We run robotics lessons in schools and build our own demonstration kit. We need a four-wheeled turtle robot that roams a classroom floor by itself, notices obstacles and turns away. Pupils write its program, so they must be able to see which way it is looking. It works indoors, on hard floors and short carpet, among feet and chair legs. Knocks may scratch its back but not splinter it.

Our lessons use the Arduino Uno R3, so the robot must carry one: 68.6 x 53.3 mm, with holes at (14, 2.5), (66, 7.6), (66, 35.6) and (15.2, 50.8) mm, 7 to 12 V in, and 14 mm plugs standing in its sockets. Batteries must be types that any shop sells, and a teacher must be able to change them with a screwdriver and only the cover off.

We have a woodwork and metalwork shop with a small router, a lathe and printers. Local firms do moulding, casting, sheet work, machining, powder printing, springs and plating.

| Need | Target or limit |
|---|---|
| Quantity | 1 a year |
| Transport box, head in any position | 300 x 200 x 250 mm |
| Mass | 1.3 kg at most |
| Speed on part-used batteries | 0.15 m/s at least |
| Turn away from an obstacle | 45° in 2 s |
| Mat edges | 5 mm |
| Obstacles seen (200 mm high or more) | from 0.1 to 2 m |
| Look to each side | 75° |
| Push against a wall, on the foremost part | 10 N |
| Set down hard, level | 3 times its weight |
| Supply | 9 V nominal at most |
| Running time | 30 min |
| Bought parts, material and outside work | 600 euros |

**Design reasoning**

**What the floor asks of the wheels**

I size for the full 1.3 kg, or 12.8 N. With the weight shared about evenly, each axle carries 6.4 N and each wheel 3.2 N. A hard set-down makes that 9.6 N a wheel.

A steered front axle would need room. With 139 mm between the axles and 35° of lock, the robot turns on a radius of about 200 mm, toward the very thing it should avoid. Four driven wheels would turn on the spot, but they need four motors, or a belt on each side. I drive only the rear pair and run the two against each other to turn. The robot then swings about the middle of its front axle while the rear tyres scrub. For that the front wheels must turn opposite ways, so each runs free on its rod. I estimate about 70° in two seconds, still to be tested.

The mat edge sets the wheel size. To push a 72 mm front wheel up 5 mm takes 6.4 x 18.3 / 31 = 3.8 N. The rear tyres grip with about 6.4 x 0.8 = 5.1 N. A 40 mm wheel would need 5.6 N and stick. I take bought model-car tyres, 72 mm in front and 68 mm behind.

For the drives, geared motors with encoders would hold a straighter course, but the cost aim points to standard continuous-rotation servos, which contain their own drivers. Even at a friction of 1, a rear tyre slips at 3.2 N x 0.034 m = 0.11 N m. The servo stalls at 0.32 N m on spent cells, so the tyre always gives way first. At 6 V it turns at 420° a second, which is 0.25 m/s. At 4.8 V I expect about 0.2 m/s.

**Chassis and axles**

The base is a 12.7 mm pine board, routed to a round back and a blunt nose, which runs on under the head as a bumper. Aluminium plate would be thinner, but pine takes self-tapping screws wherever I need them. The servos lie on their sides against its underside, between sawn pine blocks that are glued into 2 mm housings. The front blocks hang lowest of the chassis, 22 mm above the floor.

Each rear wheel hangs on its servo's output, with no outer bearing. At a hard set-down the 9.6 N acts 21.5 mm from the spline's root: 206 N mm on 12.9 mm³, or 16 MPa in nylon, which yields at about 45 MPa when moist. I accept that for the sake of a simple wheel. The rim is printed in PETG and glued to a 47 mm servo horn.

The front rod rests in two milled acetal beams, 42 mm between centres, which are also its plain bearings. The wheel's load acts 51.6 mm out from the beam's middle. At set-down that is 495 N mm, and the rod's weakest loaded section, a shallow ring of 2.7 mm, sees 256 MPa. Drawn C45 stands that, as it yields only at about 500 MPa. A 2 mm rod would see 630 MPa and bend. A spring between beam and hub holds each wheel out against its clip: 0.56 N/mm x 5 mm = 2.8 N. The two springs also centre the axle.

**A head that looks**

Three fixed rangers would have no moving joint, but pupils couldn't see where the robot looks. One ultrasonic ranger in a turning head shows them. It covers 20 mm to 3 m, and a 180° servo turns it 90° each way. Even a head of 0.13 kg at 30 mm radius, brought to full speed in 0.1 s, needs only 0.006 N m of the 0.2 N m that the servo has on spent cells.

The neck is half-inch PVC conduit, bent 45°. It costs little, and its 15.8 mm bore hides the leads. It puts the ranger's cans 43 mm ahead of the front tyres and 152 mm above the floor. A wall meets the base's nose first, but a bar above the nose can still meet the cans, so I follow the 10 N push down from there:

- Two cable ties hold the ranger against the push. They pass 8 mm below the cans' middle, so the board levers on its lower edge, 2.5 mm farther down. Each tie takes 10 N x 10.6 / 2.5 / 2, or about 21 N, of the 80 N that a 2.5 mm tie usually holds.
- The pan servo's spline sees 10 N x 14.5 mm on 6.8 mm³, or 21 MPa in nylon. With the head turned only slightly, one can's rim meets the bar alone, 20 mm off the pan axis. That makes 0.2 N m, all that the servo has on spent cells, so the head may be pushed aside. Twist and bending together come to 33 MPa in the spline, still below nylon's yield.
- A steel angle plate joins horn and neck. Behind its upper bolt there is no neck under it, so a single bolt would let the head tip back. Two bolts 16 mm apart carry about 34 N each at most, or about 4 MPa on the nearer PVC wall.
- At the foot, the push acts 96 mm above the deck and the strap's screws hold at 8.5 mm: 113 N, shared by two screws that reach 9 mm into the pine, where each should hold some 300 N.
- On the floor, the weight acts only half a wheelbase ahead of the rear tyres, so a level push on the cans lifts the front wheels of a 1.2 kg robot at 11.8 x 69.5 / 152 = 5.4 N. That is why the base's nose is the bumper. It ends 231 mm ahead of the rear axle, 4 mm past the head at its worst pan angle, and meets a wall no higher than 56.7 mm. There it takes 11.8 x 69.5 / 56.7 = 14.5 N to lift the front wheels. The longer nose costs 16 g. It is only 33 mm wide under a 66 mm head, so a chair leg can pass beside it and meet the head first.

The head itself is a thin dome, open below, with seats inside, which nylon powder printing makes without a mould or supports.

**The back**

The shell must clear the controller's plugs and take chair legs. A filament print could split along its layers. Sintered nylon would be tougher, at about 130 g. I choose cast aluminium, because the mass limit allows it and well over half of its weight falls on the driven tyres. About 400 cm² at 3.4 mm comes to 0.36 kg. Milling it would start from about 6 kg of billet, and pressing needs tools, so for one a year the cost aim decides for a sand casting.

It rests on the rear blocks and on two inner ledges, so it sits in place before any screw goes in. Two M4 screws are threaded in the metal, and their tips stand as pins in the board's edge. Pupils will grab the robot by its back, so the screws are 30 mm long and reach 16.5 mm into the wood; 20 mm screws would reach just 6.5 mm. No thread in wood is worked when the batteries are changed.

**Two supplies**

The controller wants at least 7 V and the servos at most 6 V. One 9 V pack with a regulator would have to burn 3 V at up to 2.4 A, about 7 W, and a stalled motor could pull the controller down. I use four AA cells for the servos and a 9 V PP3 for the controller. A two-pole switch breaks both.

If all three servos start at once they draw 0.9 + 0.9 + 0.6 = 2.4 A. A breadboard contact carries 1 A, so each rail is fed through three pins, at 0.8 A each. A resettable fuse sits at the AA pack.

The batteries slide into a printed holder under the controller's plywood platform, the pack out to the left and the PP3 forward. The drive leads rise through a slot in the base that passes their plugs. The head's leads run down the neck, with loops at its mouth for the pan. The switch's wires are long enough to lay the shell beside the robot.

**Putting it together**

Blocks and drive servos go on first, then the finished front axle, then neck and strap. The head is built on the bench, pan mount included, and bolted to the neck. Its leads go down past the bolts, plugs first. Then come battery holder, breadboard, rear wheels and the platform with its controller. Batteries and shell are last, and so first off in service.

**Check against the brief**

- Quantity: met. No piece needs a production mould.
- Controller: met for the sockets in use, whose plugs end 122 mm up, about 4 mm below the shell. Over the foremost sockets the shell's inside comes down to about 122 mm, which leaves a plug no sure room, so the shell has to be raised there by about 3 mm before it is cast.
- Knocks: met. The cast back has no grain or layers to splinter along.
- Box: met. It is 179 mm wide and 226 mm high to the crest. It is 265 mm long at any pan angle, since the nose reaches past the head.
- Mass: to be weighed. I planned for 1.05 kg, but the pieces add up to about 1.2 kg, so little is left in hand.
- Speed: met by calculation, about 0.2 m/s at 4.8 V.
- Turn and mat edge: to be tested on hard floor and short carpet, since both hang on the grip of the tyres.
- Seeing: met for range. Anything much lower than the ranger's 152 mm may be missed, and thin chair legs need a trial.
- Looking aside: met, 90° each way, with about 14 mm between head and shell.
- Push: met on paper. The nose meets a wall before the head does, and the robot would rear up only at 14.5 N, against the 10 N asked. A bar above the nose, or a chair leg beside it, can still meet the head. Its pieces hold on paper, with 33 MPa in the pan spline, but the robot then rears up at 5.4 N, and a turned head may be pushed aside when the cells are spent. That stays open: the head needs a contact switch that stops the drives, which isn't in the model yet.
- Set-down: met on paper, with 256 MPa in the rod and 16 MPa in the rear outputs.
- Supply: met, 9 V and 6 V.
- Running time: to be tested. Half an hour at 0.9 A takes 0.45 Ah from the AA cells, whose voltage sags. The PP3 lasts 550 / 90 = 6 hours at most, and less if the controller is to keep its 7 V.
- Battery change: met. Two screws free the shell, and both batteries slide out.
- Cost: not costed. The hobby servos, conduit neck, pine chassis and sand-cast shell serve it, but parts, material and the firms' quotes still have to be added up against the 600 euros.

Some weak spots remain. Without encoders the robot won't hold a straight line. The rigid chassis can lift a wheel on an uneven floor. Only two pins tie the shell to the base, so the robot should be lifted by its base. Pupils will still grab it by its back, and it could drop on a foot: before release a lift by the shell has to be tried.

design.py (build123d, millimetres) builds the pieces and their assembly, and ends with product, the parts list, where each made piece names the folder of its shop programs. Part 1 of 2:

FILE: design.py
"""A four-wheeled, obstacle-avoiding turtle. X forward, Y left, Z up; the origin is on the floor under the rear axis."""
from functools import cache
from math import cos, hypot, radians, sin

from build123d import *


LEFT, RIGHT = 1, -1
SIDES = (LEFT, RIGHT)
UP = (Align.CENTER, Align.CENTER, Align.MIN)
DOWN = (Align.CENTER, Align.CENTER, Align.MAX)

# Screws: #2, #4 and #6 self-tapping, 3 mm wood screws, #6-32 bolts
NO2, NO4, NO6, WOOD_D = 2.2, 2.9, 3.5, 3
PILOT_NO2, PILOT_NO4, PILOT_NO6 = 1.5, 2, 2.4  # in wood
PLASTIC_NO4 = 2.3  # pilot in plastic
CLEAR_NO2, CLEAR_NO4, CLEAR_NO6 = 2.4, 3.2, 3.8
SINK_D, LEAD_IN = 2 * WOOD_D, 0.5
BOLT_L, BOLT_PITCH, BOLT_HOLE, BOLT_HEAD = 50.8, 0.794, 4.8, 6.8
CROSS_BOLT_L, CROSS_BOLT_HOLE = 28.6, 3.6  # they fit their holes closely and end at their nuts, clear of the head's leads
NUT_AF, NUT_T = 7.9, 4.4  # nylon-insert nuts

# Drive servo, standard size, and its round horn; heights count from the case's bottom
SERVO_L, SERVO_W, SERVO_H, SERVO_BACK = 41, 20, 39.5, 10.5
SERVO_MID = SERVO_L / 2 - SERVO_BACK
SERVO_Y = 12
SERVO_SEAMS, SEAM_W, SERVO_SLOPE = (6.8, 27.9), 0.9, (9, 5)
FLANGE_L, FLANGE_W, FLANGE_AT, FLANGE_T = 56, 18.5, 29, 2.5
FLANGE_HOLES, FLANGE_HOLE = (49.5, 10), 4.2
CASE_SCREWS, CASE_SCREW_SEAT = (36.4, 15.4), 2.2
BOSS_D, BOSS_H = 13, 2
GROMMET_L, GROMMET_AT = 6, 5.3
SPLINE_D, SPLINE_TEETH, SPLINE_L, SPLINE_END = 5.9, 25, 3.5, 46  # 25-tooth servo spline
HORN_D, HORN_T, HORN_AT, HORN_HUB = 47, 2, 49, 8.6
HORN_COLLAR, HORN_COLLAR_L = 10.6, 2.5
HORN_PILOT, HORN_SEAT = 10, 49

# Wheels
REAR_D, REAR_W, REAR_RIM_D, REAR_STUDS, REAR_ROW = 68, 25, 50, 22, 8
FRONT_D, FRONT_W, FRONT_RIM_D, FRONT_STUDS, FRONT_ROWS = 72, 34, 53, 20, (4.2, 12.2)
STUD_H, FRONT_STUD = 2, (6, 3.2)  # across root and tip
REAR_STUD, REAR_BAR, BAR_SLANT = (6.2, 4.2), (7.5, 3.2), 35  # length and width at the root
CROWN, SHOULDER, TREAD_SEAM = 1.2, 3.5, 0.3
TYRE_WALL, TYRE_STRETCH = 2.4, 1.2
RIM_WALL, RIM_WEB, RIM_RIDGE, RIM_PLAY, SPOKE_H = 1.6, 2.4, 0.8, 0.25, 19
RIM_WINDOWS, RIM_WINDOW_D, RIM_WINDOW_R = 5, 10, 15.5
REAR_Z, FRONT_Z = REAR_D / 2, FRONT_D / 2
REAR_Y, FRONT_Y = SERVO_Y + HORN_AT + HORN_T + REAR_W / 2, 72.6
WHEELBASE = 139

# Base: a half-inch board, round at the back, with a blunt nose
BASE_Z, BASE_T = REAR_Z + SERVO_W / 2, 12.7
DECK = BASE_Z + BASE_T
BASE_CENTRE, BASE_R = 31, 54.9
BASE_SHOULDER, BASE_NOSE = (112, 45), (153, 16.5)
BUMPER_X, BUMPER_CUT = 231, 5  # the nose runs on under the head and meets a wall before it, at every pan angle; its corners are cut off
CABLE_HOLE_X, CABLE_HOLE_D, CABLE_HOLE_L = -14, 6.35, 10  # drawn out sideways, so that a servo's plug passes
PILOT_DEPTH = 10.5

# Servo blocks, housed and glued in the base
BLOCK_T, BLOCK_R, BLOCK_GAP = 11, 1.5, 0.25
HOUSING, GLUE_LINE = 2, 0.05
BLOCK_Y, BLOCK_TOP = SERVO_Y + FLANGE_AT, BASE_Z + HOUSING
FRONT_BLOCK_L, FRONT_BLOCK_H = 29.5, SERVO_W + 2 * HOUSING
REAR_BLOCK_L, REAR_BLOCK_H, REAR_BLOCK_SLOPE = 21, 21, 30
FRONT_BLOCK_X = SERVO_MID + (SERVO_L + BLOCK_T) / 2 + BLOCK_GAP
REAR_BLOCK_X = SERVO_MID - (SERVO_L + BLOCK_T) / 2 - BLOCK_GAP
BLOCK_SCREWS, BLOCK_PILOT = FLANGE_HOLES[0] + 0.7, 2.2  # set outward in the flange's holes, in pilots of the screws' core, so that the blocks don't split
FRONT_SCREWS = [(SERVO_MID + BLOCK_SCREWS / 2, REAR_Z + s * FLANGE_HOLES[1] / 2) for s in SIDES]
REAR_SCREWS = [(SERVO_MID - BLOCK_SCREWS / 2, REAR_Z + FLANGE_HOLES[1] / 2)]
BLOCK_PILOT_DEPTH = 12

# Front axle. Each wheel runs free on the rod, so that the robot can swing about the axle's middle; a spring holds it out against a clip
ROD_D, ROD_CHAMFER = 3, 0.4
RING_Y, RING_D = 7, 2.7  # a shallow ring between the beams
ROD_L = 177
CLIP_BORE, CLIP_D, CLIP_T, CLIP_GAP, GROOVE_W = 2.3, 6, 0.6, 1.9, 0.65  # DIN 6799
THRUST_D, THRUST_T = 7, 0.5  # ISO 7089
BEAM_L, BEAM_W, BEAM_H, BEAM_Y = 29, 8, 11.5, 21
BEAM_NOSE, BEAM_BORE, BEAM_LEAD, BEAM_R = 4.5, 3.2, 0.3, 0.5
BEAM_SCREW_BACK, BEAM_PITCH, BEAM_HOLE, BEAM_RECESS = 21.5, 8, 4.8, (6.2, 0.8)
BEAM_HOLES = [(k * BEAM_PITCH - BEAM_SCREW_BACK, 0) for k in (1, 2)]
WASHER_D, WASHER_T = 13, 1
SPRING_D, SPRING_WIRE, SPRING_L, SPRING_COILS = 11, 0.9, 31, 10
SPRING_FREE = 36
WASHER_Y = BEAM_Y + BEAM_W / 2
SPRING_Y = WASHER_Y + WASHER_T
HUB_Y = SPRING_Y + SPRING_L
HUB_D, SPIGOT_D = 11.5, 8.6
SPIGOT_L, HUB_BORE, RECESS_D, RECESS_DEPTH = 2, 3.3, 8, 3.5
THRUST_Y = FRONT_Y + FRONT_W / 2 - RECESS_DEPTH
GROOVE_Y = THRUST_Y + THRUST_T + CLIP_T
HUB_L = FRONT_Y + FRONT_W / 2 - HUB_Y + SPIGOT_L

SHELL_R = 60.3
SHELL_WALL = 3.4  # thick enough to fill in sand
SHELL_H = 97  # it clears the plugs that stand in the controller
SHELL_ROWS = [(60, 59.3, 100), (88, 56.5, 98), (115, 52.5, 91), (140, 48.5, 80), (165, 44, 67.5)]
SHELL_Z, EQUATOR = BLOCK_TOP, 3  # the rim lies this far over the equator, which gives the skirt its draft
VISOR_X, VISOR_SLANT = 91, 43
LUG_Y, LUG_H, LUG_RAMP, LUG_BLEND, LUG_END, LUG_DRAFT = 61.5, 10, (60, 84), 60, 99, 2
LUG_SCREW_X, LUG_SCREW_Z, LUG_SCREW_PROUD = 88, BASE_Z + BASE_T / 2, 2
LUG_SCREW_D, LUG_SCREW_L, LUG_TAP_DRILL, LUG_SOCKET = 4, 30, 3.3, 4.2  # M4 in the lug; the tip stands as a pin in a socket in the base's edge
LEDGE_Y, LEDGE_L, LEDGE_T = 46.5, 16, 4  # a ledge inside each lug rests on the deck, and the rim on the rear blocks
SWITCH_RISE, SWITCH_FLAT, SWITCH_HOLE = 20, 0.6, 6.35
SWITCH_BODY, SWITCH_BUSH, SWITCH_PIVOT, SWITCH_THROW = (13, 11.5, 10), 6, 3, 20
SWITCH_LUGS, SWITCH_LUG_L = 4.8, 4  # two lugs for each pole
SWITCH_OUT = Vector(-cos(radians(SWITCH_RISE)), 0, sin(radians(SWITCH_RISE)))
SWITCH_REACH = hypot(SHELL_R * SWITCH_OUT.X, SHELL_H * SWITCH_OUT.Z)
SWITCH_AT = Vector(BASE_CENTRE + SHELL_R**2 * SWITCH_OUT.X / SWITCH_REACH, 0, SHELL_H**2 * SWITCH_OUT.Z / SWITCH_REACH - EQUATOR) - SWITCH_OUT * SWITCH_FLAT
SWITCH_PLANE = Plane(SWITCH_AT, x_dir=(SWITCH_OUT.Z, 0, -SWITCH_OUT.X), z_dir=SWITCH_OUT)

# Neck: half-inch PVC conduit, bent by 45 degrees and mitred level
NECK_D, NECK_WALL = 21.3, 2.75
NECK_X, NECK_FOOT, NECK_R, NECK_BEND, NECK_TOP = 99, 17, 60, 45, 126
NECK_Z = DECK + NECK_D / 2
NECK_WAY = Vector(cos(radians(NECK_BEND)), 0, sin(radians(NECK_BEND)))
NECK_KNEE = Vector(NECK_X + NECK_FOOT + NECK_R * NECK_WAY.Z, 0, NECK_Z + NECK_R * (1 - NECK_WAY.X))
NECK_RISE = (NECK_TOP - NECK_KNEE.Z) / NECK_WAY.Z
NECK_MOUTH = NECK_KNEE + NECK_WAY * NECK_RISE
CROSS_BOLTS = [NECK_MOUTH - NECK_WAY * down for down in (22, 38)]  # two, so that a bump can't tip the head back
STRAP_X, STRAP_W, STRAP_H, STRAP_R = NECK_X + NECK_FOOT / 2, 37, 32.2, 1.5
STRAP_SHOULDER, STRAP_CROWN, STRAP_SCREW_Y = 23, 21, 14.6
STRAP_PINCH, STRAP_GAP, TIP_ROOM = 0.04, 1, (5, 3.5)
PEG_D, PEG_L, PEG_HOLE = 6, 2.4, 6.2  # it keys the neck's wall and leaves the bore free

# Head pan: angle plate, sleeves, horn and a medium servo hanging shaft down
PAN_X, PAN_RANGE = 186, 90
PLATE_T, PLATE_R, PLATE_L, PLATE_W, PLATE_LEG_W, PLATE_HOLE, PLATE_CORNER = 1.5, 1.5, 26, 14, 14, 6, 3
LEG_HOLES = [(bolt.X - PAN_X, bolt.Z - NECK_TOP) for bolt in CROSS_BOLTS]
SLEEVE_D, SLEEVE_L, ARM_R, ARM_T, ARM_HUB = 4, 3.5, 9, 4.5, 6.5
ARM_Z = NECK_TOP + PLATE_T + SLEEVE_L
PAN_L, PAN_W, PAN_H, PAN_FRONT = 29, 14, 29, 7
PAN_SPLINE_D, PAN_SPLINE_TEETH, PAN_SPLINE_L, PAN_SHAFT = 4.8, 21, 3, 5
PAN_FLANGE_L, PAN_FLANGE_AT, PAN_FLANGE_T, PAN_HOLES = 45, 6.5, 2, 37  # the case keeps both nuts from turning
PAN_Z = ARM_Z + ARM_HUB - PAN_SPLINE_L + PAN_SHAFT
PAN_MID = PAN_FRONT - PAN_L / 2

HEAD_Z, HEAD_WALL, HEAD_FACE, HEAD_BROW = NECK_TOP + 12, 2, 29, 3.5
HEAD_CENTRE, HEAD_BACK, HEAD_HALF, HEAD_H = -8, 36, 33, 55
HEAD_ROWS = [(4, 32.8, 54), (17, 32, 50), (HEAD_FACE, 30.5, 43)]
HEAD_PADS = [(PAN_MID + PAN_HOLES / 2, 51), (PAN_MID - PAN_HOLES / 2, 47)]
PAD_D, POST_D, POST_L, POST_Z = 10, 7, 25, PAN_Z + PAN_FLANGE_AT + PAN_FLANGE_T - HEAD_Z
RANGER_W, RANGER_H, RANGER_T, RANGER_Z, RANGER_HOLES = 45.7, 21.3, 1.6, 14.5, (40.6, 16.2)
CAN_D, CAN_L, CAN_Y, CAN_PROUD, CAN_PLAY = 16, 12, 12.5, 3.2, 0.4
RANGER_X = HEAD_FACE + CAN_PROUD - CAN_L
RANGER_PINS = (-13, -5)
TIE_W, TIE_T, TIE_HOLE = 2.5, 1, 4.8
TIE_Y, TIE_Z = RANGER_HOLES[0] / 2, RANGER_Z - RANGER_HOLES[1] / 2
CREST_ROOT, CREST_T, CREST_L, CREST_FAN, CREST_TUFTS, CREST_Z = 24, 5, 38, 48, 9, 50

# Under the shell
PITCH, PIN = 2.54, 0.64  # 0.1 inch headers
BREAD_X, BREAD_W, BREAD_L, BREAD_H, BREAD_ROWS = 25.5, 55, 83, 9, 30
BREAD_STRIPS, BREAD_RAILS = (1.5, 2.5, 3.5, 4.5, 5.5), (8, 9)  # columns in pitches from the middle
BREAD_TOP = DECK + BREAD_H
MINUS_RAIL, PLUS_RAIL = -BREAD_RAILS[0], -BREAD_RAILS[1]
HEADER_COLUMN, HEADER_ROWS = -2.5, {"left": 2.5, "right": -3.5, "ranger": 7.5, "pan": 12.5}
FEED_ROWS = {PLUS_RAIL: -0.5, MINUS_RAIL: 10.5}  # each rail is fed through the three pins of a header
PLUG_L, PIN_L, PIN_GRIP, JUMPER_W = 14, 6, 0.02, 2.4
FUSE_D, FUSE_T, FUSE_L = 9, 3, 20

# Batteries. Both slide into bays under the platform and take a snap connector
BAY_WALL, BAY_FLOOR, BAY_SIDE, BAY_PLAY = 2, 2, 12, 0.25
CATCH_GAP = 1  # between a barb and its bay's floor
AA_CATCH = (20, 1, 1, 3.5)  # the arm's length; the barb's reach, the run of its holding ramp, and its length
PP3_CATCH = (30, 3, 1.8, 5.5)  # it holds every IEC 6LR61, 15.5 to 17.5 thick
AA_D, AA_L = 14.3, 50.3  # IEC LR6
AA_X, AA_Y, AA_BOX, AA_PITCH, AA_CONTACT, AA_SCREWS = 72, 10, (32, 58, 29.8), 15.2, 2.4, 36  # a two by two holder
AA_Z = DECK + BAY_FLOOR + AA_BOX[2] / 2
AA_CELLS = [(side * AA_PITCH / 2, tier * AA_PITCH / 2, side * tier) for tier in SIDES for side in SIDES]
PP3, STUD_D, STUD_L, STUD_PITCH = (48.5, 17.5, 26.5), 7, 3, 12.7  # IEC 6LR61 and its snap terminals
PP3_FLOOR = BAY_FLOOR + AA_BOX[2] - PP3[2]
PP3_X, PP3_Y = AA_X - AA_BOX[0] / 2 - BAY_PLAY + PP3[0] / 2, AA_Y - AA_BOX[1] / 2 - BAY_WALL - BAY_PLAY - PP3[1] / 2
PP3_Z = DECK + PP3_FLOOR + PP3[2] / 2
SNAP_L, SNAP_W, SNAP_T = 26, 13, 2.5

# Controller, on its platform
PLATFORM_X, PLATFORM_T, PLATFORM_RIM, PLATFORM_R = 72, 6, 3, 3
PLATFORM_NOSE, PLATFORM_SCREW_X, PLATFORM_SCREW_Y = 9, 39.5, 6
PLATFORM_Z = DECK + STRAP_H
SPACER_D, SPACER_L = 6, 3
BOARD_L, BOARD_W, BOARD_T, BOARD_R = 68.6, 53.3, 1.6, 1.5  # Arduino Uno R3
BOARD_HOLES = [(14, 2.5), (66, 7.6), (66, 35.6), (15.2, 50.8)]  # the Uno's pattern; the last lies so near a socket that it takes a #2 screw
BOARD_PILOTS = [PILOT_NO4, PILOT_NO4, PILOT_NO4, PILOT_NO2]
BOARD_AT = Vector(PLATFORM_X - BOARD_L / 2, -BOARD_W / 2, PLATFORM_Z + PLATFORM_T + SPACER_L)
DIGITAL_Y, POWER_Y, SCL_X, D7_X, POWER_X, A0_X, SOCKET_H = 50.8, 2.54, 18.8, 45.72, 27.94, 50.8, 8.5  # Uno shield sockets
SOCKETS = [(SCL_X, DIGITAL_Y, 10), (D7_X, DIGITAL_Y, 8), (POWER_X, POWER_Y, 8), (A0_X, POWER_Y, 6)]
USB_AT, USB_BOX, CHIP_AT, CHIP_BOX = (1.8, 38.1), (16, 12, 11), (46.4, 16.4), (35.5, 10, 7.5)
JACK_X, JACK_Y, JACK_BOX, JACK_Z, BARREL_D, BARREL_L = -2, 7.8, (13, 9, 11), 6.5, 5.5, 9.5  # 5.5 x 2.1 power jack
POWER_PLUG_L = 18

# Wires. Their spare length lies in hanks under the shell
WIRE_D, HANK_TURNS = 1.2, 3
LEAD_HANK_R, LEAD_HANK_Y, LEAD_HANK_Z, LEAD_HANK_PITCH = 5.5, 13, DECK + 8, 4  # the drive leads
HANK_AT, HANK_R, HANK_PITCH = (2, 9, 98), 7, 3  # the switch's wires
LEAD_TIE = (7.8, 1.8)  # inside the tie round both drive leads

PLATFORM_HOLES = [(BOARD_AT.X + x - PLATFORM_X, BOARD_AT.Y + y) for x, y in BOARD_HOLES]
PLATFORM_SCREWS = [(PLATFORM_SCREW_X, s * PLATFORM_SCREW_Y) for s in SIDES]
HOLDER_SCREWS = [(AA_X, AA_Y + s * AA_SCREWS / 2) for s in SIDES]
STRAP_SCREWS = [(STRAP_X, s * STRAP_SCREW_Y) for s in SIDES]
BEAM_SCREWS = [(WHEELBASE - BEAM_SCREW_BACK, s * BEAM_Y) for s in SIDES]
HOUSINGS = [(x, s * (BLOCK_Y - length / 2), length) for x, length in ((FRONT_BLOCK_X, FRONT_BLOCK_L), (REAR_BLOCK_X, REAR_BLOCK_L)) for s in SIDES]
LUG_SOCKET_END = LUG_Y + LUG_SCREW_PROUD - LUG_SCREW_L


def dome_rows(centre, length, half, height, front, wall=0):
    """Rows of a cap whose back is an ellipsoid; with a wall, those of the room inside it."""
    back = [(centre - (length - wall) * cos(radians(a)), (half - wall) * sin(radians(a)), (height - wall) * sin(radians(a))) for a in (1.5, 12, 24, 38, 54, 71, 90)]
    return back + [(x, w - wall, h - wall) for x, w, h in front]


def dome(rows):
    """A smooth body through upright ellipses, its equator just under z = 0."""
    with BuildPart() as body:
        for x, half, height in rows:
            with BuildSketch(Plane((x, 0, -EQUATOR), x_dir=(0, 0, -1), z_dir=(1, 0, 0))):
                Ellipse(height, half)
        loft()
    return body.part


def serration(d, teeth):
    """The section of a servo spline."""
    with BuildSketch() as section:
        Polygon(*[Vector(d / 2 - 0.3 * (k % 2), 0).rotate(Axis.Z, 180 * k / teeth) for k in range(2 * teeth)], align=None)
    return section.sketch


# ---------------------------------------------------------------- chassis


@cache
def base_outline():
    with BuildSketch() as outline:
        with BuildLine():
            CenterArc((BASE_CENTRE, 0), BASE_R, 90, 90)
            TangentArc((BASE_CENTRE, BASE_R), BASE_SHOULDER, tangent=(1, 0))
            Polyline(BASE_SHOULDER, BASE_NOSE, (BUMPER_X - BUMPER_CUT, BASE_NOSE[1]), (BUMPER_X, BASE_NOSE[1] - BUMPER_CUT), (BUMPER_X, 0))
            mirror(about=Plane.XZ)
        make_face()
    return outline.sketch


def make_base():
    with BuildPart() as base:
        extrude(base_outline(), BASE_T, dir=(0, 0, 1))
        with BuildSketch():
            for x, y, length in HOUSINGS:
                with Locations((x, y)):
                    RectangleRounded(BLOCK_T + 2 * GLUE_LINE, length + 2 * GLUE_LINE, BLOCK_R + GLUE_LINE)
        extrude(amount=HOUSING, mode=Mode.SUBTRACT)
        with BuildSketch():
            with Locations((CABLE_HOLE_X, 0)):
                SlotOverall(CABLE_HOLE_L, CABLE_HOLE_D, rotation=90)
        extrude(amount=BASE_T, mode=Mode.SUBTRACT)
        with Locations(*BEAM_SCREWS):
            Cylinder(PILOT_NO6 / 2, PILOT_DEPTH, align=UP, mode=Mode.SUBTRACT)
        with Locations(*[(x, y, BASE_T) for x, y in STRAP_SCREWS]):
            Cylinder(PILOT_NO6 / 2, PILOT_DEPTH, align=DOWN, mode=Mode.SUBTRACT)
        with Locations(*[(x, y, BASE_T) for x, y in HOLDER_SCREWS]):
            Cylinder(PILOT_NO4 / 2, PILOT_DEPTH, align=DOWN, mode=Mode.SUBTRACT)
        for side in SIDES:
            with Locations(Plane((LUG_SCREW_X, side * LUG_SOCKET_END, LUG_SCREW_Z - BASE_Z), z_dir=(0, side, 0))):
                Cylinder(LUG_SOCKET / 2, LUG_SCREW_L, align=UP, mode=Mode.SUBTRACT)
    return base.part


def block(length, height, slope, screws, middle, side):
    """A servo block. Its origin is the middle of the upper edge of the face that the flange bears on; the foot is sawn at the slope."""
    with BuildPart() as wood:
        with BuildSketch():
            with Locations((0, -length / 2)):
                RectangleRounded(BLOCK_T, length, BLOCK_R)
        extrude(amount=-height)
        if slope:
            split(bisect_by=Plane((0, 0, -height), z_dir=(0, sin(radians(slope)), cos(radians(slope)))))
        with Locations(*[Plane((x - middle, 0, z - BLOCK_TOP), z_dir=(0, 1, 0)) for x, z in screws]):
            Cylinder(BLOCK_PILOT / 2, BLOCK_PILOT_DEPTH, align=DOWN, mode=Mode.SUBTRACT)
        if side == RIGHT:
            mirror(about=Plane.XZ, mode=Mode.REPLACE)
    return wood.part


def make_front_block():
    return block(FRONT_BLOCK_L, FRONT_BLOCK_H, 0, FRONT_SCREWS, FRONT_BLOCK_X, LEFT)


def make_rear_block_left():
    return block(REAR_BLOCK_L, REAR_BLOCK_H, REAR_BLOCK_SLOPE, REAR_SCREWS, REAR_BLOCK_X, LEFT)


def make_rear_block_right():
    return block(REAR_BLOCK_L, REAR_BLOCK_H, REAR_BLOCK_SLOPE, REAR_SCREWS, REAR_BLOCK_X, RIGHT)


# ---------------------------------------------------------------- rear drives


def make_drive_servo():
    front = SERVO_L - SERVO_BACK
    with BuildPart() as case:
        with BuildSketch():
            with Locations((SERVO_MID, 0)):
                RectangleRounded(SERVO_L, SERVO_W, 1.5)
        extrude(amount=SERVO_H)
        chamfer(case.edges().group_by(Axis.Z)[0], 0.6)
        for seam in SERVO_SEAMS:  # between bottom, body and top
            with BuildSketch(Plane.XY.offset(seam)):
                with Locations((SERVO_MID, 0)):
                    Rectangle(SERVO_L + 2, SERVO_W + 2)
                    RectangleRounded(SERVO_L - 1, SERVO_W - 1, 1.2, mode=Mode.SUBTRACT)
            extrude(amount=SEAM_W, mode=Mode.SUBTRACT)
        with BuildSketch(Plane.XZ):
            Polygon((front - SERVO_SLOPE[0], SERVO_H), (front, SERVO_H - SERVO_SLOPE[1]), (front, SERVO_H), align=None)
        extrude(amount=SERVO_W, both=True, mode=Mode.SUBTRACT)
        with BuildSketch(Plane.XY.offset(FLANGE_AT)):
            with Locations((SERVO_MID, 0)):
                RectangleRounded(FLANGE_L, FLANGE_W, 1.5)
                with GridLocations(*FLANGE_HOLES, 2, 2):
                    Circle(FLANGE_HOLE / 2, mode=Mode.SUBTRACT)
        extrude(amount=FLANGE_T)
        with BuildSketch(Plane.XZ):  # gussets on the flanges
            with Locations((SERVO_MID, FLANGE_AT + FLANGE_T)):
                Trapezoid(FLANGE_L - 1, 1.6, 13, align=(Align.CENTER, Align.MIN))
        extrude(amount=0.75, both=True)
        with Locations((0, 0, SERVO_H)):
            Cone(BOSS_D / 2 + 0.5, BOSS_D / 2 - 1, BOSS_H, align=UP)
        with Locations((0, 0, FLANGE_AT)):
            Cylinder(SPLINE_D / 2 + 0.05, SERVO_H, align=UP, mode=Mode.SUBTRACT)
        with Locations((-SERVO_BACK - GROMMET_L / 2, 0, GROMMET_AT)):
            Box(GROMMET_L, 6, 3)
        with Locations((SERVO_MID, 0)):
            with GridLocations(*CASE_SCREWS, 2, 2):
                Cylinder(2.6, CASE_SCREW_SEAT, align=UP, mode=Mode.SUBTRACT)
                Cylinder(1, FLANGE_AT + 5, align=UP, mode=Mode.SUBTRACT)
    return case.part


def output_shaft(d, teeth, length, spline, screw):
    """A servo's output, its splined end at z = 0."""
    with BuildPart() as shaft:
        with Locations((0, 0, -spline)):
            Cylinder(d / 2, length - spline, align=DOWN)
        extrude(serration(d - 0.02, teeth), -spline)
        Cylinder(screw / 2, 8, align=DOWN, mode=Mode.SUBTRACT)
    return shaft.part


def make_drive_output():
    return output_shaft(SPLINE_D, SPLINE_TEETH, SPLINE_END - FLANGE_AT, SPLINE_L + 0.5, 3)


def make_round_horn():
    """Its origin is the floor of the splined socket."""
    disc = HORN_AT - SPLINE_END
    with BuildPart() as horn:
        with Locations((0, 0, -SPLINE_L)):
            Cylinder(HORN_HUB / 2, SPLINE_L + disc, align=UP)
        with Locations((0, 0, disc)):
            Cone(HORN_COLLAR / 2 - 0.4, HORN_COLLAR / 2 + 0.4, HORN_COLLAR_L, align=DOWN)
            Cylinder(HORN_D / 2, HORN_T, align=UP)
            Cylinder(HORN_PILOT / 2, 2 * HORN_T, align=UP)
            for radius, count in ((21, 12), (17, 4), (13, 4)):
                with PolarLocations(radius, count):
                    Cylinder(0.8, HORN_T, align=UP, mode=Mode.SUBTRACT)
        extrude(serration(SPLINE_D, SPLINE_TEETH), -SPLINE_L, mode=Mode.SUBTRACT)
        Cylinder(CLEAR_NO4 / 2, 10, align=UP, mode=Mode.SUBTRACT)
        with Locations((0, 0, HORN_SEAT - SPLINE_END)):
            Cylinder(3.2, 10, align=UP, mode=Mode.SUBTRACT)
    return horn.part


# ---------------------------------------------------------------- wheels


def carcass(d, width, rim_d):
    """A hollow tyre without its studs, about Z."""
    tread, bead, half = d / 2 - STUD_H, (rim_d - TYRE_STRETCH) / 2, width / 2
    with BuildPart() as tyre:
        with BuildSketch(Plane.XZ) as section:
            for wall, mode in ((0, Mode.ADD), (TYRE_WALL, Mode.SUBTRACT)):
                with BuildLine():
                    edge = ThreePointArc((tread - CROWN - wall, wall - half), (tread - wall, 0), (tread - CROWN - wall, half - wall))
                    Polyline(edge @ 1, (bead, half - wall), (bead, wall - half), edge @ 0)
                face = make_face(mode=Mode.PRIVATE).face()
                add(face.fillet_2d(SHOULDER - wall, face.vertices().group_by(Axis.X)[-1]), mode=mode)
        revolve(axis=Axis.Z)
    return tyre.part


def stud_places(d, width, row, count):
    """Planes on the tread, one for each stud of a row, looking outward."""
    radius = d / 2 - STUD_H - CROWN * (2 * row / width) ** 2
    return [Rot(0, 0, 360 * k / count) * Plane((radius, 0, row), x_dir=(0, 0, 1), z_dir=(1, 0, 0)).location for k in range(count)]


def tread_bar(length, width):
    """A rounded, tapering block whose root is sunk into the tread."""
    with BuildPart() as bar:
        with BuildSketch(Plane.XY.offset(-1.2)):
            RectangleRounded(length, width, width / 2 - 0.5)
        extrude(amount=STUD_H + 1.2, taper=9)
    return bar.part


@cache
def make_rear_tyre():
    stud, bar = tread_bar(*REAR_STUD), tread_bar(*REAR_BAR)
    with BuildPart() as tyre:
        add(carcass(REAR_D, REAR_W, REAR_RIM_D))
        with Locations(*stud_places(REAR_D, REAR_W, 0, REAR_STUDS)):
            add(stud)
        with Locations(*[place * Rot(0, 0, -side * BAR_SLANT) for side in SIDES for place in stud_places(REAR_D, REAR_W, side * REAR_ROW, REAR_STUDS)]):
            add(bar)  # the bars of the two shoulders form a chevron
    return tyre.part


@cache
def make_front_tyre():
    with BuildPart() as tyre:
        add(carcass(FRONT_D, FRONT_W, FRONT_RIM_D))
        add(tube(FRONT_D - 2 * (STUD_H - TREAD_SEAM), FRONT_D - 2 * STUD_H - TYRE_WALL, 2 * TREAD_SEAM).moved(Pos(0, 0, -TREAD_SEAM)))  # the mould's seam
        with Locations(*[place * Pos(0, 0, STUD_H) for row in FRONT_ROWS for side in SIDES for place in stud_places(FRONT_D, FRONT_W, side * row, FRONT_STUDS)]):
            Cone(FRONT_STUD[0] / 2, FRONT_STUD[1] / 2, STUD_H + 1, align=DOWN)
    return tyre.part


def rim_cup(d, width):
    """A rim's web on z = 0 and its barrel, with two ridges between the tyre's beads."""
    r = d / 2
    with BuildPart() as cup:
        with BuildSketch(Plane.XZ):
            Polygon((0, 0), (r - 0.4, 0), (r, 0.4), (r, TYRE_WALL), (r + RIM_RIDGE, TYRE_WALL + 1), (r + RIM_RIDGE, TYRE_WALL + 2), (r, TYRE_WALL + 3),
                    (r, width - TYRE_WALL - 3), (r + RIM_RIDGE, width - TYRE_WALL - 2), (r + RIM_RIDGE, width - TYRE_WALL - 1), (r, width - TYRE_WALL),
                    (r, width - 0.4), (r - 0.4, width), (r - RIM_WALL, width), (r - RIM_WALL, RIM_WEB + 1), (r - RIM_WALL - 1, RIM_WEB), (0, RIM_WEB), align=None)
        revolve(axis=Axis.Z)
    return cup.part


def make_rear_rim():
    with BuildPart() as rim:
        add(rim_cup(REAR_RIM_D, REAR_W))
        Cylinder(HUB_D / 2 + RIM_WALL, SPOKE_H, align=UP)  # hub and spokes
        with BuildSketch():
            with PolarLocations(REAR_RIM_D / 4 + 2, RIM_WINDOWS):
                Rectangle(REAR_RIM_D / 2 - 5.5, RIM_WALL)
        extrude(amount=SPOKE_H)
        Cylinder(HORN_PILOT / 2 + RIM_PLAY, REAR_W, align=UP, mode=Mode.SUBTRACT)
        Cone(HORN_PILOT / 2 + RIM_PLAY + LEAD_IN, HORN_PILOT / 2 + RIM_PLAY, LEAD_IN, align=UP, mode=Mode.SUBTRACT)
    return rim.part


def make_front_rim():
    """Its outer face is z = 0; the hub seats the spring, runs on the rod and hides the clip in a recess."""
    with BuildPart() as rim:
        add(rim_cup(FRONT_RIM_D, FRONT_W))
        with PolarLocations(RIM_WINDOW_R, RIM_WINDOWS):
            Cylinder(RIM_WINDOW_D / 2, RIM_WEB, align=UP, mode=Mode.SUBTRACT)
        Cylinder(HUB_D / 2, HUB_L - SPIGOT_L, align=UP)
        Cylinder(SPIGOT_D / 2, HUB_L, align=UP)
        Cylinder(HUB_BORE / 2, HUB_L, align=UP, mode=Mode.SUBTRACT)
        Cylinder(RECESS_D / 2, RECESS_DEPTH, align=UP, mode=Mode.SUBTRACT)
        chamfer(rim.edges().group_by(Axis.Z)[-1], LEAD_IN)
    return rim.part


# ---------------------------------------------------------------- front axle


def make_rod():
    with BuildPart() as rod:
        Cylinder(ROD_D / 2, ROD_L)
        chamfer(rod.edges().filter_by(GeomType.CIRCLE), ROD_CHAMFER)
        with BuildSketch(*[Plane.XY.offset(side * (GROOVE_Y - GROOVE_W / 2)) for side in SIDES]):
            Circle(ROD_D)
            Circle(CLIP_BORE / 2, mode=Mode.SUBTRACT)
        extrude(amount=GROOVE_W / 2, both=True, mode=Mode.SUBTRACT)
        with BuildSketch(Plane.XY.offset(RING_Y)):
            Circle(ROD_D)
            Circle(RING_D / 2, mode=Mode.SUBTRACT)
        extrude(amount=GROOVE_W, mode=Mode.SUBTRACT)
    return rod.part


def make_beam():
    """Its origin is over the rod, on the face that lies against the base."""
    with BuildPart() as beam:
        with BuildSketch():
            with Locations((BEAM_NOSE - BEAM_L / 2, 0)):
                RectangleRounded(BEAM_L, BEAM_W, BEAM_R)
            with Locations((-BEAM_SCREW_BACK, 0)):
                Circle(CLEAR_NO6 / 2, mode=Mode.SUBTRACT)
            with Locations(*BEAM_HOLES):
                Circle(BEAM_HOLE / 2, mode=Mode.SUBTRACT)
        extrude(amount=-BEAM_H)
        with Locations(*[(x, y, -BEAM_H) for x, y in BEAM_HOLES]):
            Cylinder(BEAM_RECESS[0] / 2, BEAM_RECESS[1], align=UP, mode=Mode.SUBTRACT)
        with Locations(Plane((0, 0, FRONT_Z - BASE_Z), z_dir=(0, 1, 0))):
            Cylinder(BEAM_BORE / 2, BEAM_W, mode=Mode.SUBTRACT)
        chamfer(beam.edges().filter_by(GeomType.CIRCLE).filter_by(lambda e: abs(e.radius - BEAM_BORE / 2) < 0.01), BEAM_LEAD)
    return beam.part


def tube(d, bore, length):
    with BuildPart() as ring:
        with BuildSketch():
            Circle(d / 2)
            Circle(bore / 2, mode=Mode.SUBTRACT)
        extrude(amount=length)
    return ring.part


def make_spring():
    return tube(SPRING_D, SPRING_D - 2 * SPRING_WIRE, SPRING_L)


def make_washer():
    return tube(WASHER_D, CLEAR_NO4, WASHER_T)


def make_thrust_washer():
    return tube(THRUST_D, CLEAR_NO4, THRUST_T)


def make_clip():
    with BuildPart() as clip:
        add(tube(CLIP_D, CLIP_BORE, CLIP_T))
        Box(CLIP_D, CLIP_GAP, CLIP_T, align=(Align.MIN, Align.CENTER, Align.MIN), mode=Mode.SUBTRACT)
    return clip.part


# ---------------------------------------------------------------- shell


@cache
def shell_body():
    """The shell's outside with its lugs, before the visor is cut; z = 0 is the rim."""
    with BuildPart() as lugs:
        with BuildSketch():
            with BuildLine():
                lug = Polyline((LUG_RAMP[0], SHELL_R - 2.5), (LUG_RAMP[0], 0), (LUG_END, 0), (LUG_END, LUG_Y), (LUG_RAMP[1], LUG_Y))
                RadiusArc(lug @ 1, lug @ 0, LUG_BLEND)
            make_face()
            mirror(about=Plane.XZ)
        extrude(amount=LUG_H, taper=LUG_DRAFT)
    with BuildPart() as body:
        add(dome(dome_rows(BASE_CENTRE, SHELL_R, SHELL_R, SHELL_H, SHELL_ROWS)))
        split(bisect_by=Plane.XY)
        add(lugs.part)
        split(bisect_by=SWITCH_PLANE, keep=Keep.BOTTOM)
    return body.part


@cache
def shell_room():
    with BuildPart() as room:
        add(dome(dome_rows(BASE_CENTRE, SHELL_R, SHELL_R, SHELL_H, SHELL_ROWS, SHELL_WALL)))
        split(bisect_by=SWITCH_PLANE.offset(-SHELL_WALL), keep=Keep.BOTTOM)
        seat, reach = DECK - SHELL_Z, LUG_Y - LEDGE_Y
        with BuildSketch(Plane.YZ.offset(LUG_SCREW_X)):  # the two ledges
            Polygon((LEDGE_Y, seat), (LUG_Y, seat), (LUG_Y, seat + LEDGE_T + reach), (LEDGE_Y, seat + LEDGE_T), align=None)
            mirror(about=Plane.YZ)
        extrude(amount=LEDGE_L / 2, both=True, mode=Mode.SUBTRACT)
    return room.part


VISOR_PLANE = Plane((VISOR_X, 0, 0), z_dir=(-sin(radians(VISOR_SLANT)), 0, cos(radians(VISOR_SLANT))))


def make_shell():
    with BuildPart() as shell:
        add(shell_body())
        split(bisect_by=VISOR_PLANE)
        add(shell_room(), mode=Mode.SUBTRACT)
        with Locations(Plane((LUG_SCREW_X, 0, LUG_SCREW_Z - SHELL_Z), z_dir=(0, 1, 0))):
            Cylinder(LUG_SCREW_D / 2, 2 * LUG_Y + 2, mode=Mode.SUBTRACT)
        with Locations(SWITCH_PLANE):
            Cylinder(SWITCH_HOLE / 2, 4 * SHELL_WALL, mode=Mode.SUBTRACT)
    return shell.part


def make_switch():
    """Miniature two-pole toggle switch; the panel's face is z = 0."""
    with BuildPart() as switch:
        with Locations((0, 0, -SHELL_WALL)):
            Box(*SWITCH_BODY, align=DOWN)
            Cylinder(SWITCH_BUSH / 2, SHELL_WALL + 5, align=UP)
        with Locations((0, 0, -SHELL_WALL - SWITCH_BODY[2])):
            with GridLocations(SWITCH_LUGS, SWITCH_LUGS, 2, 2):
                Box(0.8, 2, SWITCH_LUG_L, align=DOWN)
        with Locations((0, 0, SWITCH_PIVOT)):
            Sphere(2.05, mode=Mode.SUBTRACT)
            Cone(1.6, 2.2, 2, align=UP, mode=Mode.SUBTRACT)
    return switch.part


def make_switch_lever():
    with BuildPart() as lever:
        Sphere(2)
        Cone(1.1, 1.3, 8.5, align=UP)
        with Locations((0, 0, 8.5)):
            Sphere(1.4)
    return lever.part


# ---------------------------------------------------------------- neck and head


def make_neck():
    """Its origin is the middle of its foot's open end."""
    start = Vector(NECK_X, 0, NECK_Z)
    with BuildPart() as neck:
        with BuildLine():
            foot = Line((0, 0, 0), (NECK_FOOT, 0, 0))
            bend = TangentArc(foot @ 1, NECK_KNEE - start, tangent=(1, 0, 0))
            Line(bend @ 1, NECK_MOUTH - start + NECK_WAY * NECK_D)
        with BuildSketch(Plane.YZ):
            Circle(NECK_D / 2)
            Circle(NECK_D / 2 - NECK_WALL, mode=Mode.SUBTRACT)
        sweep()
        split(bisect_by=Plane.XY.offset(NECK_TOP - NECK_Z), keep=Keep.BOTTOM)
        with Locations(*[Plane(bolt - start, z_dir=(0, 1, 0)) for bolt in CROSS_BOLTS]):
            Cylinder(CROSS_BOLT_HOLE / 2, 2 * NECK_D, mode=Mode.SUBTRACT)
        with Locations((STRAP_X - NECK_X, 0, 0)):
            Cylinder(PEG_HOLE / 2, NECK_D, align=UP, mode=Mode.SUBTRACT)
    return neck.part


def make_strap():
    """A saddle with a screw down each leg. The right leg stands clear of the deck, so that its screw draws the saddle tight; the crown carries the platform."""
    with BuildPart() as peg:
        with Locations((0, 0, NECK_D - PEG_L)):
            Cylinder(PEG_D / 2, 2 * PEG_L, align=UP)
        split(bisect_by=Plane((-PEG_D / 2, 0, NECK_D), z_dir=(1, 0, 1)))  # sloped behind, to print without support
    with BuildPart() as strap:
        with BuildSketch(Plane.YZ) as section:
            Rectangle(STRAP_W, STRAP_SHOULDER, align=(Align.CENTER, Align.MIN))
            Rectangle(STRAP_CROWN, STRAP_H, align=(Align.CENTER, Align.MIN))
            fillet(section.vertices().group_by(Axis.Y)[-1], STRAP_R)
            with Locations((0, -STRAP_PINCH)):
                SlotOverall(2 * NECK_D, NECK_D, rotation=90, mode=Mode.SUBTRACT)
            chamfer(section.vertices().filter_by(lambda v: abs(v.Y) < 0.01 and abs(v.X) < NECK_D / 2 + 0.1), LEAD_IN)
        extrude(amount=NECK_FOOT / 2, both=True)
        Box(NECK_FOOT, STRAP_W, STRAP_GAP, align=(Align.CENTER, Align.MAX, Align.MIN), mode=Mode.SUBTRACT)
        add(peg.part)
        with GridLocations(0, 2 * STRAP_SCREW_Y, 1, 2):
            Cylinder(CLEAR_NO6 / 2, STRAP_H, align=UP, mode=Mode.SUBTRACT)
        with Locations(*[(PLATFORM_X + x - STRAP_X, y, STRAP_H) for x, y in PLATFORM_SCREWS]):
            Cylinder(PLASTIC_NO4 / 2, PILOT_DEPTH, align=DOWN, mode=Mode.SUBTRACT)
        x, y = PLATFORM_HOLES[2]
        with Locations((PLATFORM_X + x - STRAP_X, y, STRAP_H)):  # room for the point of the controller's screw
            Cylinder(TIP_ROOM[0] / 2, TIP_ROOM[1], align=DOWN, mode=Mode.SUBTRACT)
    return strap.part


def make_angle_plate():
    """Its origin is on the pan axis, on the face that lies on the neck's mitre. Its leg runs on down the neck's side to the second bolt."""
    inside, (leg_x, knee) = -NECK_D / 2, LEG_HOLES[0]
    with BuildPart() as plate:
        with BuildSketch(Plane.YZ.offset(leg_x)) as section:
            Polygon((0, 0), (0, PLATE_T), (inside - PLATE_T, PLATE_T), (inside - PLATE_T, knee), (inside, knee), (inside, 0), align=None)
            fillet(section.vertices().sort_by_distance((inside, 0))[0], PLATE_R)
            fillet(section.vertices().sort_by_distance((inside - PLATE_T, PLATE_T))[0], PLATE_R + PLATE_T)
        extrude(amount=PLATE_LEG_W / 2, both=True)
        with BuildSketch(Plane.XZ.offset(-inside)):
            SlotCenterPoint((Vector(LEG_HOLES[0]) + Vector(LEG_HOLES[1])) / 2, LEG_HOLES[0], PLATE_LEG_W)
        extrude(amount=PLATE_T)
        with BuildSketch():
            RectangleRounded(PLATE_L, PLATE_W, PLATE_CORNER)
        extrude(amount=PLATE_T)
        Cylinder(PLATE_HOLE / 2, PLATE_T, align=UP, mode=Mode.SUBTRACT)
        with GridLocations(2 * ARM_R, 0, 2, 1):
            Cylinder(CLEAR_NO2 / 2, PLATE_T, align=UP, mode=Mode.SUBTRACT)
        with Locations(*[Plane((x, inside, z), z_dir=(0, 1, 0)) for x, z in LEG_HOLES]):
            Cylinder(CROSS_BOLT_HOLE / 2, PLATE_T, align=DOWN, mode=Mode.SUBTRACT)
    return plate.part


def make_sleeve():
    return tube(SLEEVE_D, CLEAR_NO2, SLEEVE_L)


def make_pan_horn():
    with BuildPart() as horn:
        with BuildSketch():
            SlotOverall(2 * ARM_R + 6, 6)
            with GridLocations(2 * ARM_R, 0, 2, 1):
                Circle(0.85, mode=Mode.SUBTRACT)
        extrude(amount=ARM_T)
        Cylinder(3.8, ARM_HUB, align=UP)
        extrude(Plane.XY.offset(ARM_HUB) * serration(PAN_SPLINE_D, PAN_SPLINE_TEETH), -PAN_SPLINE_L, mode=Mode.SUBTRACT)
        Cylinder(CLEAR_NO2 / 2, ARM_HUB, align=UP, mode=Mode.SUBTRACT)
    return horn.part


def make_pan_servo():
    """It hangs shaft down; its origin is on the shaft's axis in the case's lowest face."""
    with BuildPart() as case:
        with BuildSketch():
            with Locations((PAN_MID, 0)):
                RectangleRounded(PAN_L, PAN_W, 1.5)
        extrude(amount=PAN_H)
        with BuildSketch(Plane.XY.offset(PAN_FLANGE_AT)):
            with Locations((PAN_MID, 0)):
                RectangleRounded(PAN_FLANGE_L, PAN_W - 1, 2)
                with GridLocations(PAN_HOLES, 0, 2, 1):
                    Circle(CLEAR_NO6 / 2, mode=Mode.SUBTRACT)
        extrude(amount=PAN_FLANGE_T)
        Cylinder(5, 1, align=DOWN)
        with Locations((0, 0, PAN_FLANGE_AT)):
            Cylinder(PAN_SPLINE_D / 2 + 0.05, PAN_H, align=DOWN, mode=Mode.SUBTRACT)
        with Locations((0, PAN_W / 2, PAN_H - 4)):
            Box(5, 2, 3)
    return case.part


def make_pan_output():
    return output_shaft(PAN_SPLINE_D, PAN_SPLINE_TEETH, PAN_SHAFT + PAN_FLANGE_AT, PAN_SPLINE_L + 0.5, 2)


def make_head():
    """Its origin is on the pan axis in the rim's plane."""
    with BuildPart() as room:
        add(dome(dome_rows(HEAD_CENTRE, HEAD_BACK, HEAD_HALF, HEAD_H, HEAD_ROWS, HEAD_WALL)))
        split(bisect_by=Plane.YZ.offset(HEAD_FACE - HEAD_WALL), keep=Keep.BOTTOM)
        for side in SIDES:  # two ledges seat the ranger
            with Locations((RANGER_X, side * (HEAD_HALF + RANGER_W / 2 - 0.8), 0)):
                Box(HEAD_FACE, 2 * HEAD_HALF, 2 * HEAD_H, align=(Align.MIN, Align.CENTER, Align.CENTER), mode=Mode.SUBTRACT)
        split(bisect_by=Plane.XY.offset(CREST_Z - HEAD_WALL - 1), keep=Keep.BOTTOM)  # a floor under the crest
    with BuildPart() as head:
        add(dome(dome_rows(HEAD_CENTRE, HEAD_BACK, HEAD_HALF, HEAD_H, HEAD_ROWS)))
        split(bisect_by=Plane.XY)
        fillet(head.faces().filter_by(Plane.YZ).sort_by(Axis.X)[-1].edges().sort_by(SortBy.LENGTH)[-1], HEAD_BROW)
        add(room.part, mode=Mode.SUBTRACT)
        for x, seat in HEAD_PADS:  # two pads for the bolts that carry the servo
            with Locations((x, 0, seat)):
                Cylinder(PAD_D / 2, seat - POST_Z - POST_L, align=DOWN)
                Cylinder(PAD_D / 2 - 1, PAD_D, align=UP, mode=Mode.SUBTRACT)
                Cylinder(BOLT_HOLE / 2, seat, align=DOWN, mode=Mode.SUBTRACT)
        with Locations((PAN_MID, 0, CREST_Z)):
            Box(CREST_ROOT + 2, CREST_T + 0.4, 10, align=UP, mode=Mode.SUBTRACT)
        with BuildSketch(Plane.YZ.offset(HEAD_FACE)):
            with Locations((CAN_Y, RANGER_Z), (-CAN_Y, RANGER_Z)):
                Circle(CAN_D / 2 + CAN_PLAY)
            with Locations((TIE_Y + 1, TIE_Z - 0.5), (-TIE_Y - 1, TIE_Z - 0.5)):
                Circle(TIE_HOLE / 2)
        extrude(amount=-HEAD_WALL, mode=Mode.SUBTRACT)
        with Locations(*[Plane((HEAD_FACE - HEAD_WALL, side * CAN_Y, RANGER_Z), z_dir=(1, 0, 0)) for side in SIDES]):
            Cone(CAN_D / 2 + CAN_PLAY + LEAD_IN, CAN_D / 2 + CAN_PLAY, LEAD_IN, align=UP, mode=Mode.SUBTRACT)
    return head.part


def make_post():
    return tube(POST_D, CLEAR_NO6, POST_L)


def make_crest():
    """A fan of glue-set bristle tufts; its origin is the middle of its root."""
    with BuildPart() as crest:
        Box(CREST_ROOT + 1.6, CREST_T, 2.5, align=UP)
        for k in range(CREST_TUFTS):
            along = k / (CREST_TUFTS - 1) - 0.5
            with Locations(Pos(along * (CREST_ROOT - 4), 0, 1.5) * Rot(0, along * CREST_FAN, 0)):
                Cone(CREST_T / 2 - 0.2, CREST_T / 2 - 0.6, CREST_L - 1.5, align=UP)
    return crest.part


def make_ranger():
    """Its origin is the middle of the board's front; the transducers look along +X."""
    with BuildPart() as ranger:
        with BuildSketch(Plane.YZ):
            Rectangle(RANGER_W, RANGER_H)
            with GridLocations(*RANGER_HOLES, 2, 2):
                Circle(1.55, mode=Mode.SUBTRACT)
        extrude(amount=-RANGER_T)
        with Locations((-RANGER_T - 0.75, 12, 3), (-RANGER_T - 0.75, -12, 3)):
            Box(1.5, 9, 4)
        with Locations((-RANGER_T - PITCH / 2, *RANGER_PINS)):
            Box(PITCH, 3 * PITCH, PITCH)
        with Locations(*[(-RANGER_T - PITCH - PIN_L / 2, RANGER_PINS[0] + k * PITCH, RANGER_PINS[1]) for k in (-1, 0, 1)]):
            Box(PIN_L, PIN, PIN)
    return ranger.part


def make_transducer():
    with BuildPart() as can:
        Cylinder(CAN_D / 2, CAN_L, align=UP)
        chamfer(can.edges().group_by(Axis.Z)[-1], 0.5)
        with Locations((0, 0, CAN_L)):
            Cone(CAN_D / 2 - 4, CAN_D / 2 - 1.5, 2, align=DOWN, mode=Mode.SUBTRACT)
    return can.part


def make_cable_tie():
    """It runs through the face and the ranger's lower hole and round the head's rim."""
    back, top = RANGER_X - RANGER_T, TIE_Z - TIE_T / 2 - 0.3
    with BuildPart() as tie:
        with BuildSketch(Plane.XZ):
            with Locations(((back + HEAD_FACE) / 2, top / 2)):
                RectangleRounded(HEAD_FACE - back + 2 * TIE_T, top + 2 * TIE_T, TIE_T)
                Rectangle(HEAD_FACE - back, top, mode=Mode.SUBTRACT)
        extrude(amount=TIE_W / 2, both=True)
        with Locations((back - 2, 0, 1)):
            Box(4, 4, 4)
    return tie.part


# ---------------------------------------------------------------- electrics


def make_platform():
    with BuildPart() as platform:
        with BuildSketch():
            with Locations((PLATFORM_NOSE / 2, 0)):
                RectangleRounded(BOARD_L + 2 * PLATFORM_RIM + PLATFORM_NOSE, BOARD_W + 2 * PLATFORM_RIM, PLATFORM_R)
            for place, pilot in zip(PLATFORM_HOLES, BOARD_PILOTS):
                with Locations(place):
                    Circle(pilot / 2, mode=Mode.SUBTRACT)
        extrude(amount=PLATFORM_T)
        with Locations(*[(x, y, PLATFORM_T) for x, y in PLATFORM_SCREWS]):
            CounterSinkHole(CLEAR_NO4 / 2, SINK_D / 2, counter_sink_angle=90)
    return platform.part


def make_controller():
    with BuildPart() as board:
        with BuildSketch():
            RectangleRounded(BOARD_L, BOARD_W, BOARD_R, align=Align.MIN)
            with Locations(*BOARD_HOLES):
                Circle(CLEAR_NO4 / 2, mode=Mode.SUBTRACT)
        extrude(amount=BOARD_T)
        with BuildSketch(Plane.XY.offset(BOARD_T)):
            for x, y, count in SOCKETS:
                with Locations((x + (count - 1) * PITCH / 2, y)):
                    Rectangle(count * PITCH, PITCH - 0.1)
                    with GridLocations(PITCH, 0, count, 1):
                        Rectangle(PIN - PIN_GRIP, PIN - PIN_GRIP, mode=Mode.SUBTRACT)
        extrude(amount=SOCKET_H)
        for place, box in ((USB_AT, USB_BOX), (CHIP_AT, CHIP_BOX)):
            with Locations((*place, BOARD_T)):
                Box(*box, align=UP)
    return board.part


def make_spacer():
    return tube(SPACER_D, CLEAR_NO4, SPACER_L)

def make_power_jack():
    """Its origin is under the middle of its mouth."""
    with BuildPart() as jack:
        Box(*JACK_BOX, align=(Align.MIN, Align.CENTER, Align.MIN))
        with Locations(Plane.YZ.shift_origin((0, 0, JACK_Z))):
            Cylinder(BARREL_D / 2, BARREL_L, align=UP, mode=Mode.SUBTRACT)
            Cylinder(1, BARREL_L, align=UP)
    return jack.part


def make_power_plug():
    with BuildPart() as plug:
        Cylinder(BARREL_D / 2, BARREL_L, align=UP)
        Cylinder(1.05, BARREL_L, align=UP, mode=Mode.SUBTRACT)
        Cone(2.5, 4.2, POWER_PLUG_L, align=DOWN)
    return plug.part


def make_breadboard():
    contact, channel = Wire.make_rect(PIN - PIN_GRIP, PIN - PIN_GRIP), Wire.make_rect(3, BREAD_ROWS * PITCH)
    points = [(side * column * PITCH, (row - (BREAD_ROWS - 1) / 2) * PITCH) for column in BREAD_STRIPS + BREAD_RAILS for side in SIDES for row in range(BREAD_ROWS)]
    return Solid.extrude(Face(Wire.make_rect(BREAD_W, BREAD_L), [channel, *[Pos(point) * contact for point in points]]), (0, 0, BREAD_H))


def make_header():
    with BuildPart() as header:
        Box(PITCH, 3 * PITCH, PITCH, align=UP)
        with Locations((0, 0, PITCH / 2)):
            with GridLocations(0, PITCH, 1, 3):
                Box(PIN, PIN, 2 * PIN_L + PITCH)
    return header.part


def make_fuse():
    """A resettable fuse, its legs bent apart along X and sleeved: one is soldered to the snap's plus tag, the other to the red lead."""
    with BuildPart() as fuse:
        with Locations((0, 0, FUSE_D / 2 - 1)):
            Cylinder(FUSE_D / 2, FUSE_T, rotation=(90, 0, 0))
        fillet(fuse.edges().filter_by(GeomType.CIRCLE), 1)
        Cylinder(0.9, FUSE_L, rotation=(0, 90, 0))
    return fuse.part


def make_jumper_plug():
    with BuildPart() as plug:
        Box(JUMPER_W, JUMPER_W, PLUG_L, align=UP)
        Box(PIN, PIN, PIN_L, align=DOWN)
    return plug.part


def make_lead_tie():
    """It binds the drive leads over the cable hole; its head lies on the deck and keeps their slack from slipping down."""
    with BuildPart() as tie:
        with BuildSketch():
            SlotOverall(LEAD_TIE[0] + 2 * TIE_T, LEAD_TIE[1] + 2 * TIE_T, rotation=90)
            SlotOverall(*LEAD_TIE, rotation=90, mode=Mode.SUBTRACT)
        extrude(amount=TIE_W)
        with Locations((-LEAD_TIE[1] / 2 - TIE_T / 2, 0)):
            Box(4.5, 4, 4, align=(Align.MAX, Align.CENTER, Align.MIN))
    return tie.part


def make_servo_plug():
    with BuildPart() as plug:
        Box(PITCH + 0.1, 3 * PITCH + 0.3, PLUG_L, align=UP)
        chamfer(plug.edges().filter_by(Axis.Z).group_by(Axis.X)[0], 0.5)  # the key
        with GridLocations(0, PITCH, 1, 3):
            Box(PIN - PIN_GRIP, PIN - PIN_GRIP, PIN_L + 1, align=UP, mode=Mode.SUBTRACT)
    return plug.part


def bay(width, length, floor, catch):
    """A tray along Y with a stop at y = 0. A slit frees the end of its right wall, whose barb has a ramp both ways."""
    arm, barb, ramp, barb_l = catch
    half, root, slit, along = width / 2 + BAY_PLAY, length - BAY_PLAY * ramp / barb, barb + CATCH_GAP, (Align.CENTER, Align.MIN, Align.MIN)
    with BuildPart() as tray:
        with Locations((0, -BAY_WALL)):
            Box(2 * (half + BAY_WALL), BAY_WALL + root + barb_l, BAY_SIDE, align=along)
        with Locations((0, 0, floor)):
            Box(2 * half, root + barb_l, BAY_SIDE, align=along, mode=Mode.SUBTRACT)
        with Locations((half - slit / 2, root - arm)):
            Box(slit, arm + barb_l, floor, align=along, mode=Mode.SUBTRACT)
        with BuildSketch():
            Polygon((half, root), (half, root + barb_l), (half - barb, root + ramp + LEAD_IN), (half - barb, root + ramp), align=None)
        extrude(amount=BAY_SIDE)
    return tray.part


def make_battery_holder():
    """Two bays with the platform for a roof: the AA pack slides out to the left, the PP3 forward. Its origin is under the middle of the pack's stop."""
    room, stop = AA_BOX[0] + 2 * BAY_PLAY, AA_Y - AA_BOX[1] / 2
    tall = AA_BOX[1] - BAY_PLAY - AA_CATCH[0]
    aa_bay, pp3_bay = bay(*AA_BOX[:2], BAY_FLOOR, AA_CATCH), bay(PP3[1], PP3[0] - STUD_L, PP3_FLOOR, PP3_CATCH)
    with BuildPart() as holder:
        add(aa_bay)
        with Locations(Location((-room / 2, PP3_Y - stop), -90)):
            add(pp3_bay)
        with BuildSketch():  # three walls rise to the platform
            with Locations((0, -BAY_WALL)):
                Rectangle(room + 2 * BAY_WALL, tall + BAY_WALL, align=(Align.CENTER, Align.MIN))
            Rectangle(room, tall, align=(Align.CENTER, Align.MIN), mode=Mode.SUBTRACT)
        extrude(amount=STRAP_H)
        with Locations(*[(x - AA_X, y - stop, BAY_FLOOR) for x, y in HOLDER_SCREWS]):
            CounterSinkHole(CLEAR_NO4 / 2, SINK_D / 2, counter_sink_angle=90)
    return holder.part


def make_aa_holder():
    """Two cells lie on each side of its web, open to the fingers; its snap terminals look along +Y."""
    room = AA_L + 2 * AA_CONTACT
    with BuildPart() as box:
        Box(*AA_BOX)
        with BuildSketch(Plane.XZ):
            with GridLocations(AA_PITCH, AA_PITCH, 2, 2):
                Circle(AA_D / 2 + 0.2)
            with GridLocations(0, AA_PITCH + AA_D, 1, 2):
                Rectangle(AA_BOX[0], AA_D)
        extrude(amount=room / 2, both=True, mode=Mode.SUBTRACT)
        with Locations(*[Pos(x, 0, z) * outward(0, AA_L / 2, 0, side) for x, z, _ in AA_CELLS for side in SIDES]):  # spring contacts
            Cone(2, 4, AA_CONTACT, align=UP)
        with Locations(*[outward(0, AA_BOX[1] / 2, side * STUD_PITCH / 2, LEFT) for side in SIDES]):
            Cylinder(STUD_D / 2, STUD_L, align=UP)
    return box.part


def make_battery_snap():
    """Its origin is between the tips of the terminals that it grips, and it looks along -X."""
    with BuildPart() as snap:
        with BuildSketch(Plane.YZ):
            SlotOverall(SNAP_L, SNAP_W, rotation=90)
        extrude(amount=SNAP_T)
        with BuildSketch(Plane.YZ):
            with GridLocations(0, STUD_PITCH, 1, 2):
                Circle(STUD_D / 2 + 0.6)
                Circle(STUD_D / 2 - PIN_GRIP, mode=Mode.SUBTRACT)
        extrude(amount=-SNAP_T)
    return snap.part


def make_aa_cell():
    with BuildPart() as cell:
        Cylinder(AA_D / 2, AA_L - 1.2, align=UP)
        chamfer(cell.edges().filter_by(GeomType.CIRCLE), 0.4)
        Cylinder(2.55, AA_L, align=UP)
    return cell.part


def make_pp3_battery():
    with BuildPart() as battery:
        with BuildSketch(Plane.YZ.offset(-PP3[0] / 2)):
            RectangleRounded(*PP3[1:], 2)
        extrude(amount=PP3[0] - STUD_L)
        with BuildSketch(Plane.YZ):
            with GridLocations(0, STUD_PITCH, 1, 2):
                Circle(STUD_D / 2)
        extrude(amount=PP3[0] / 2)
    return battery.part
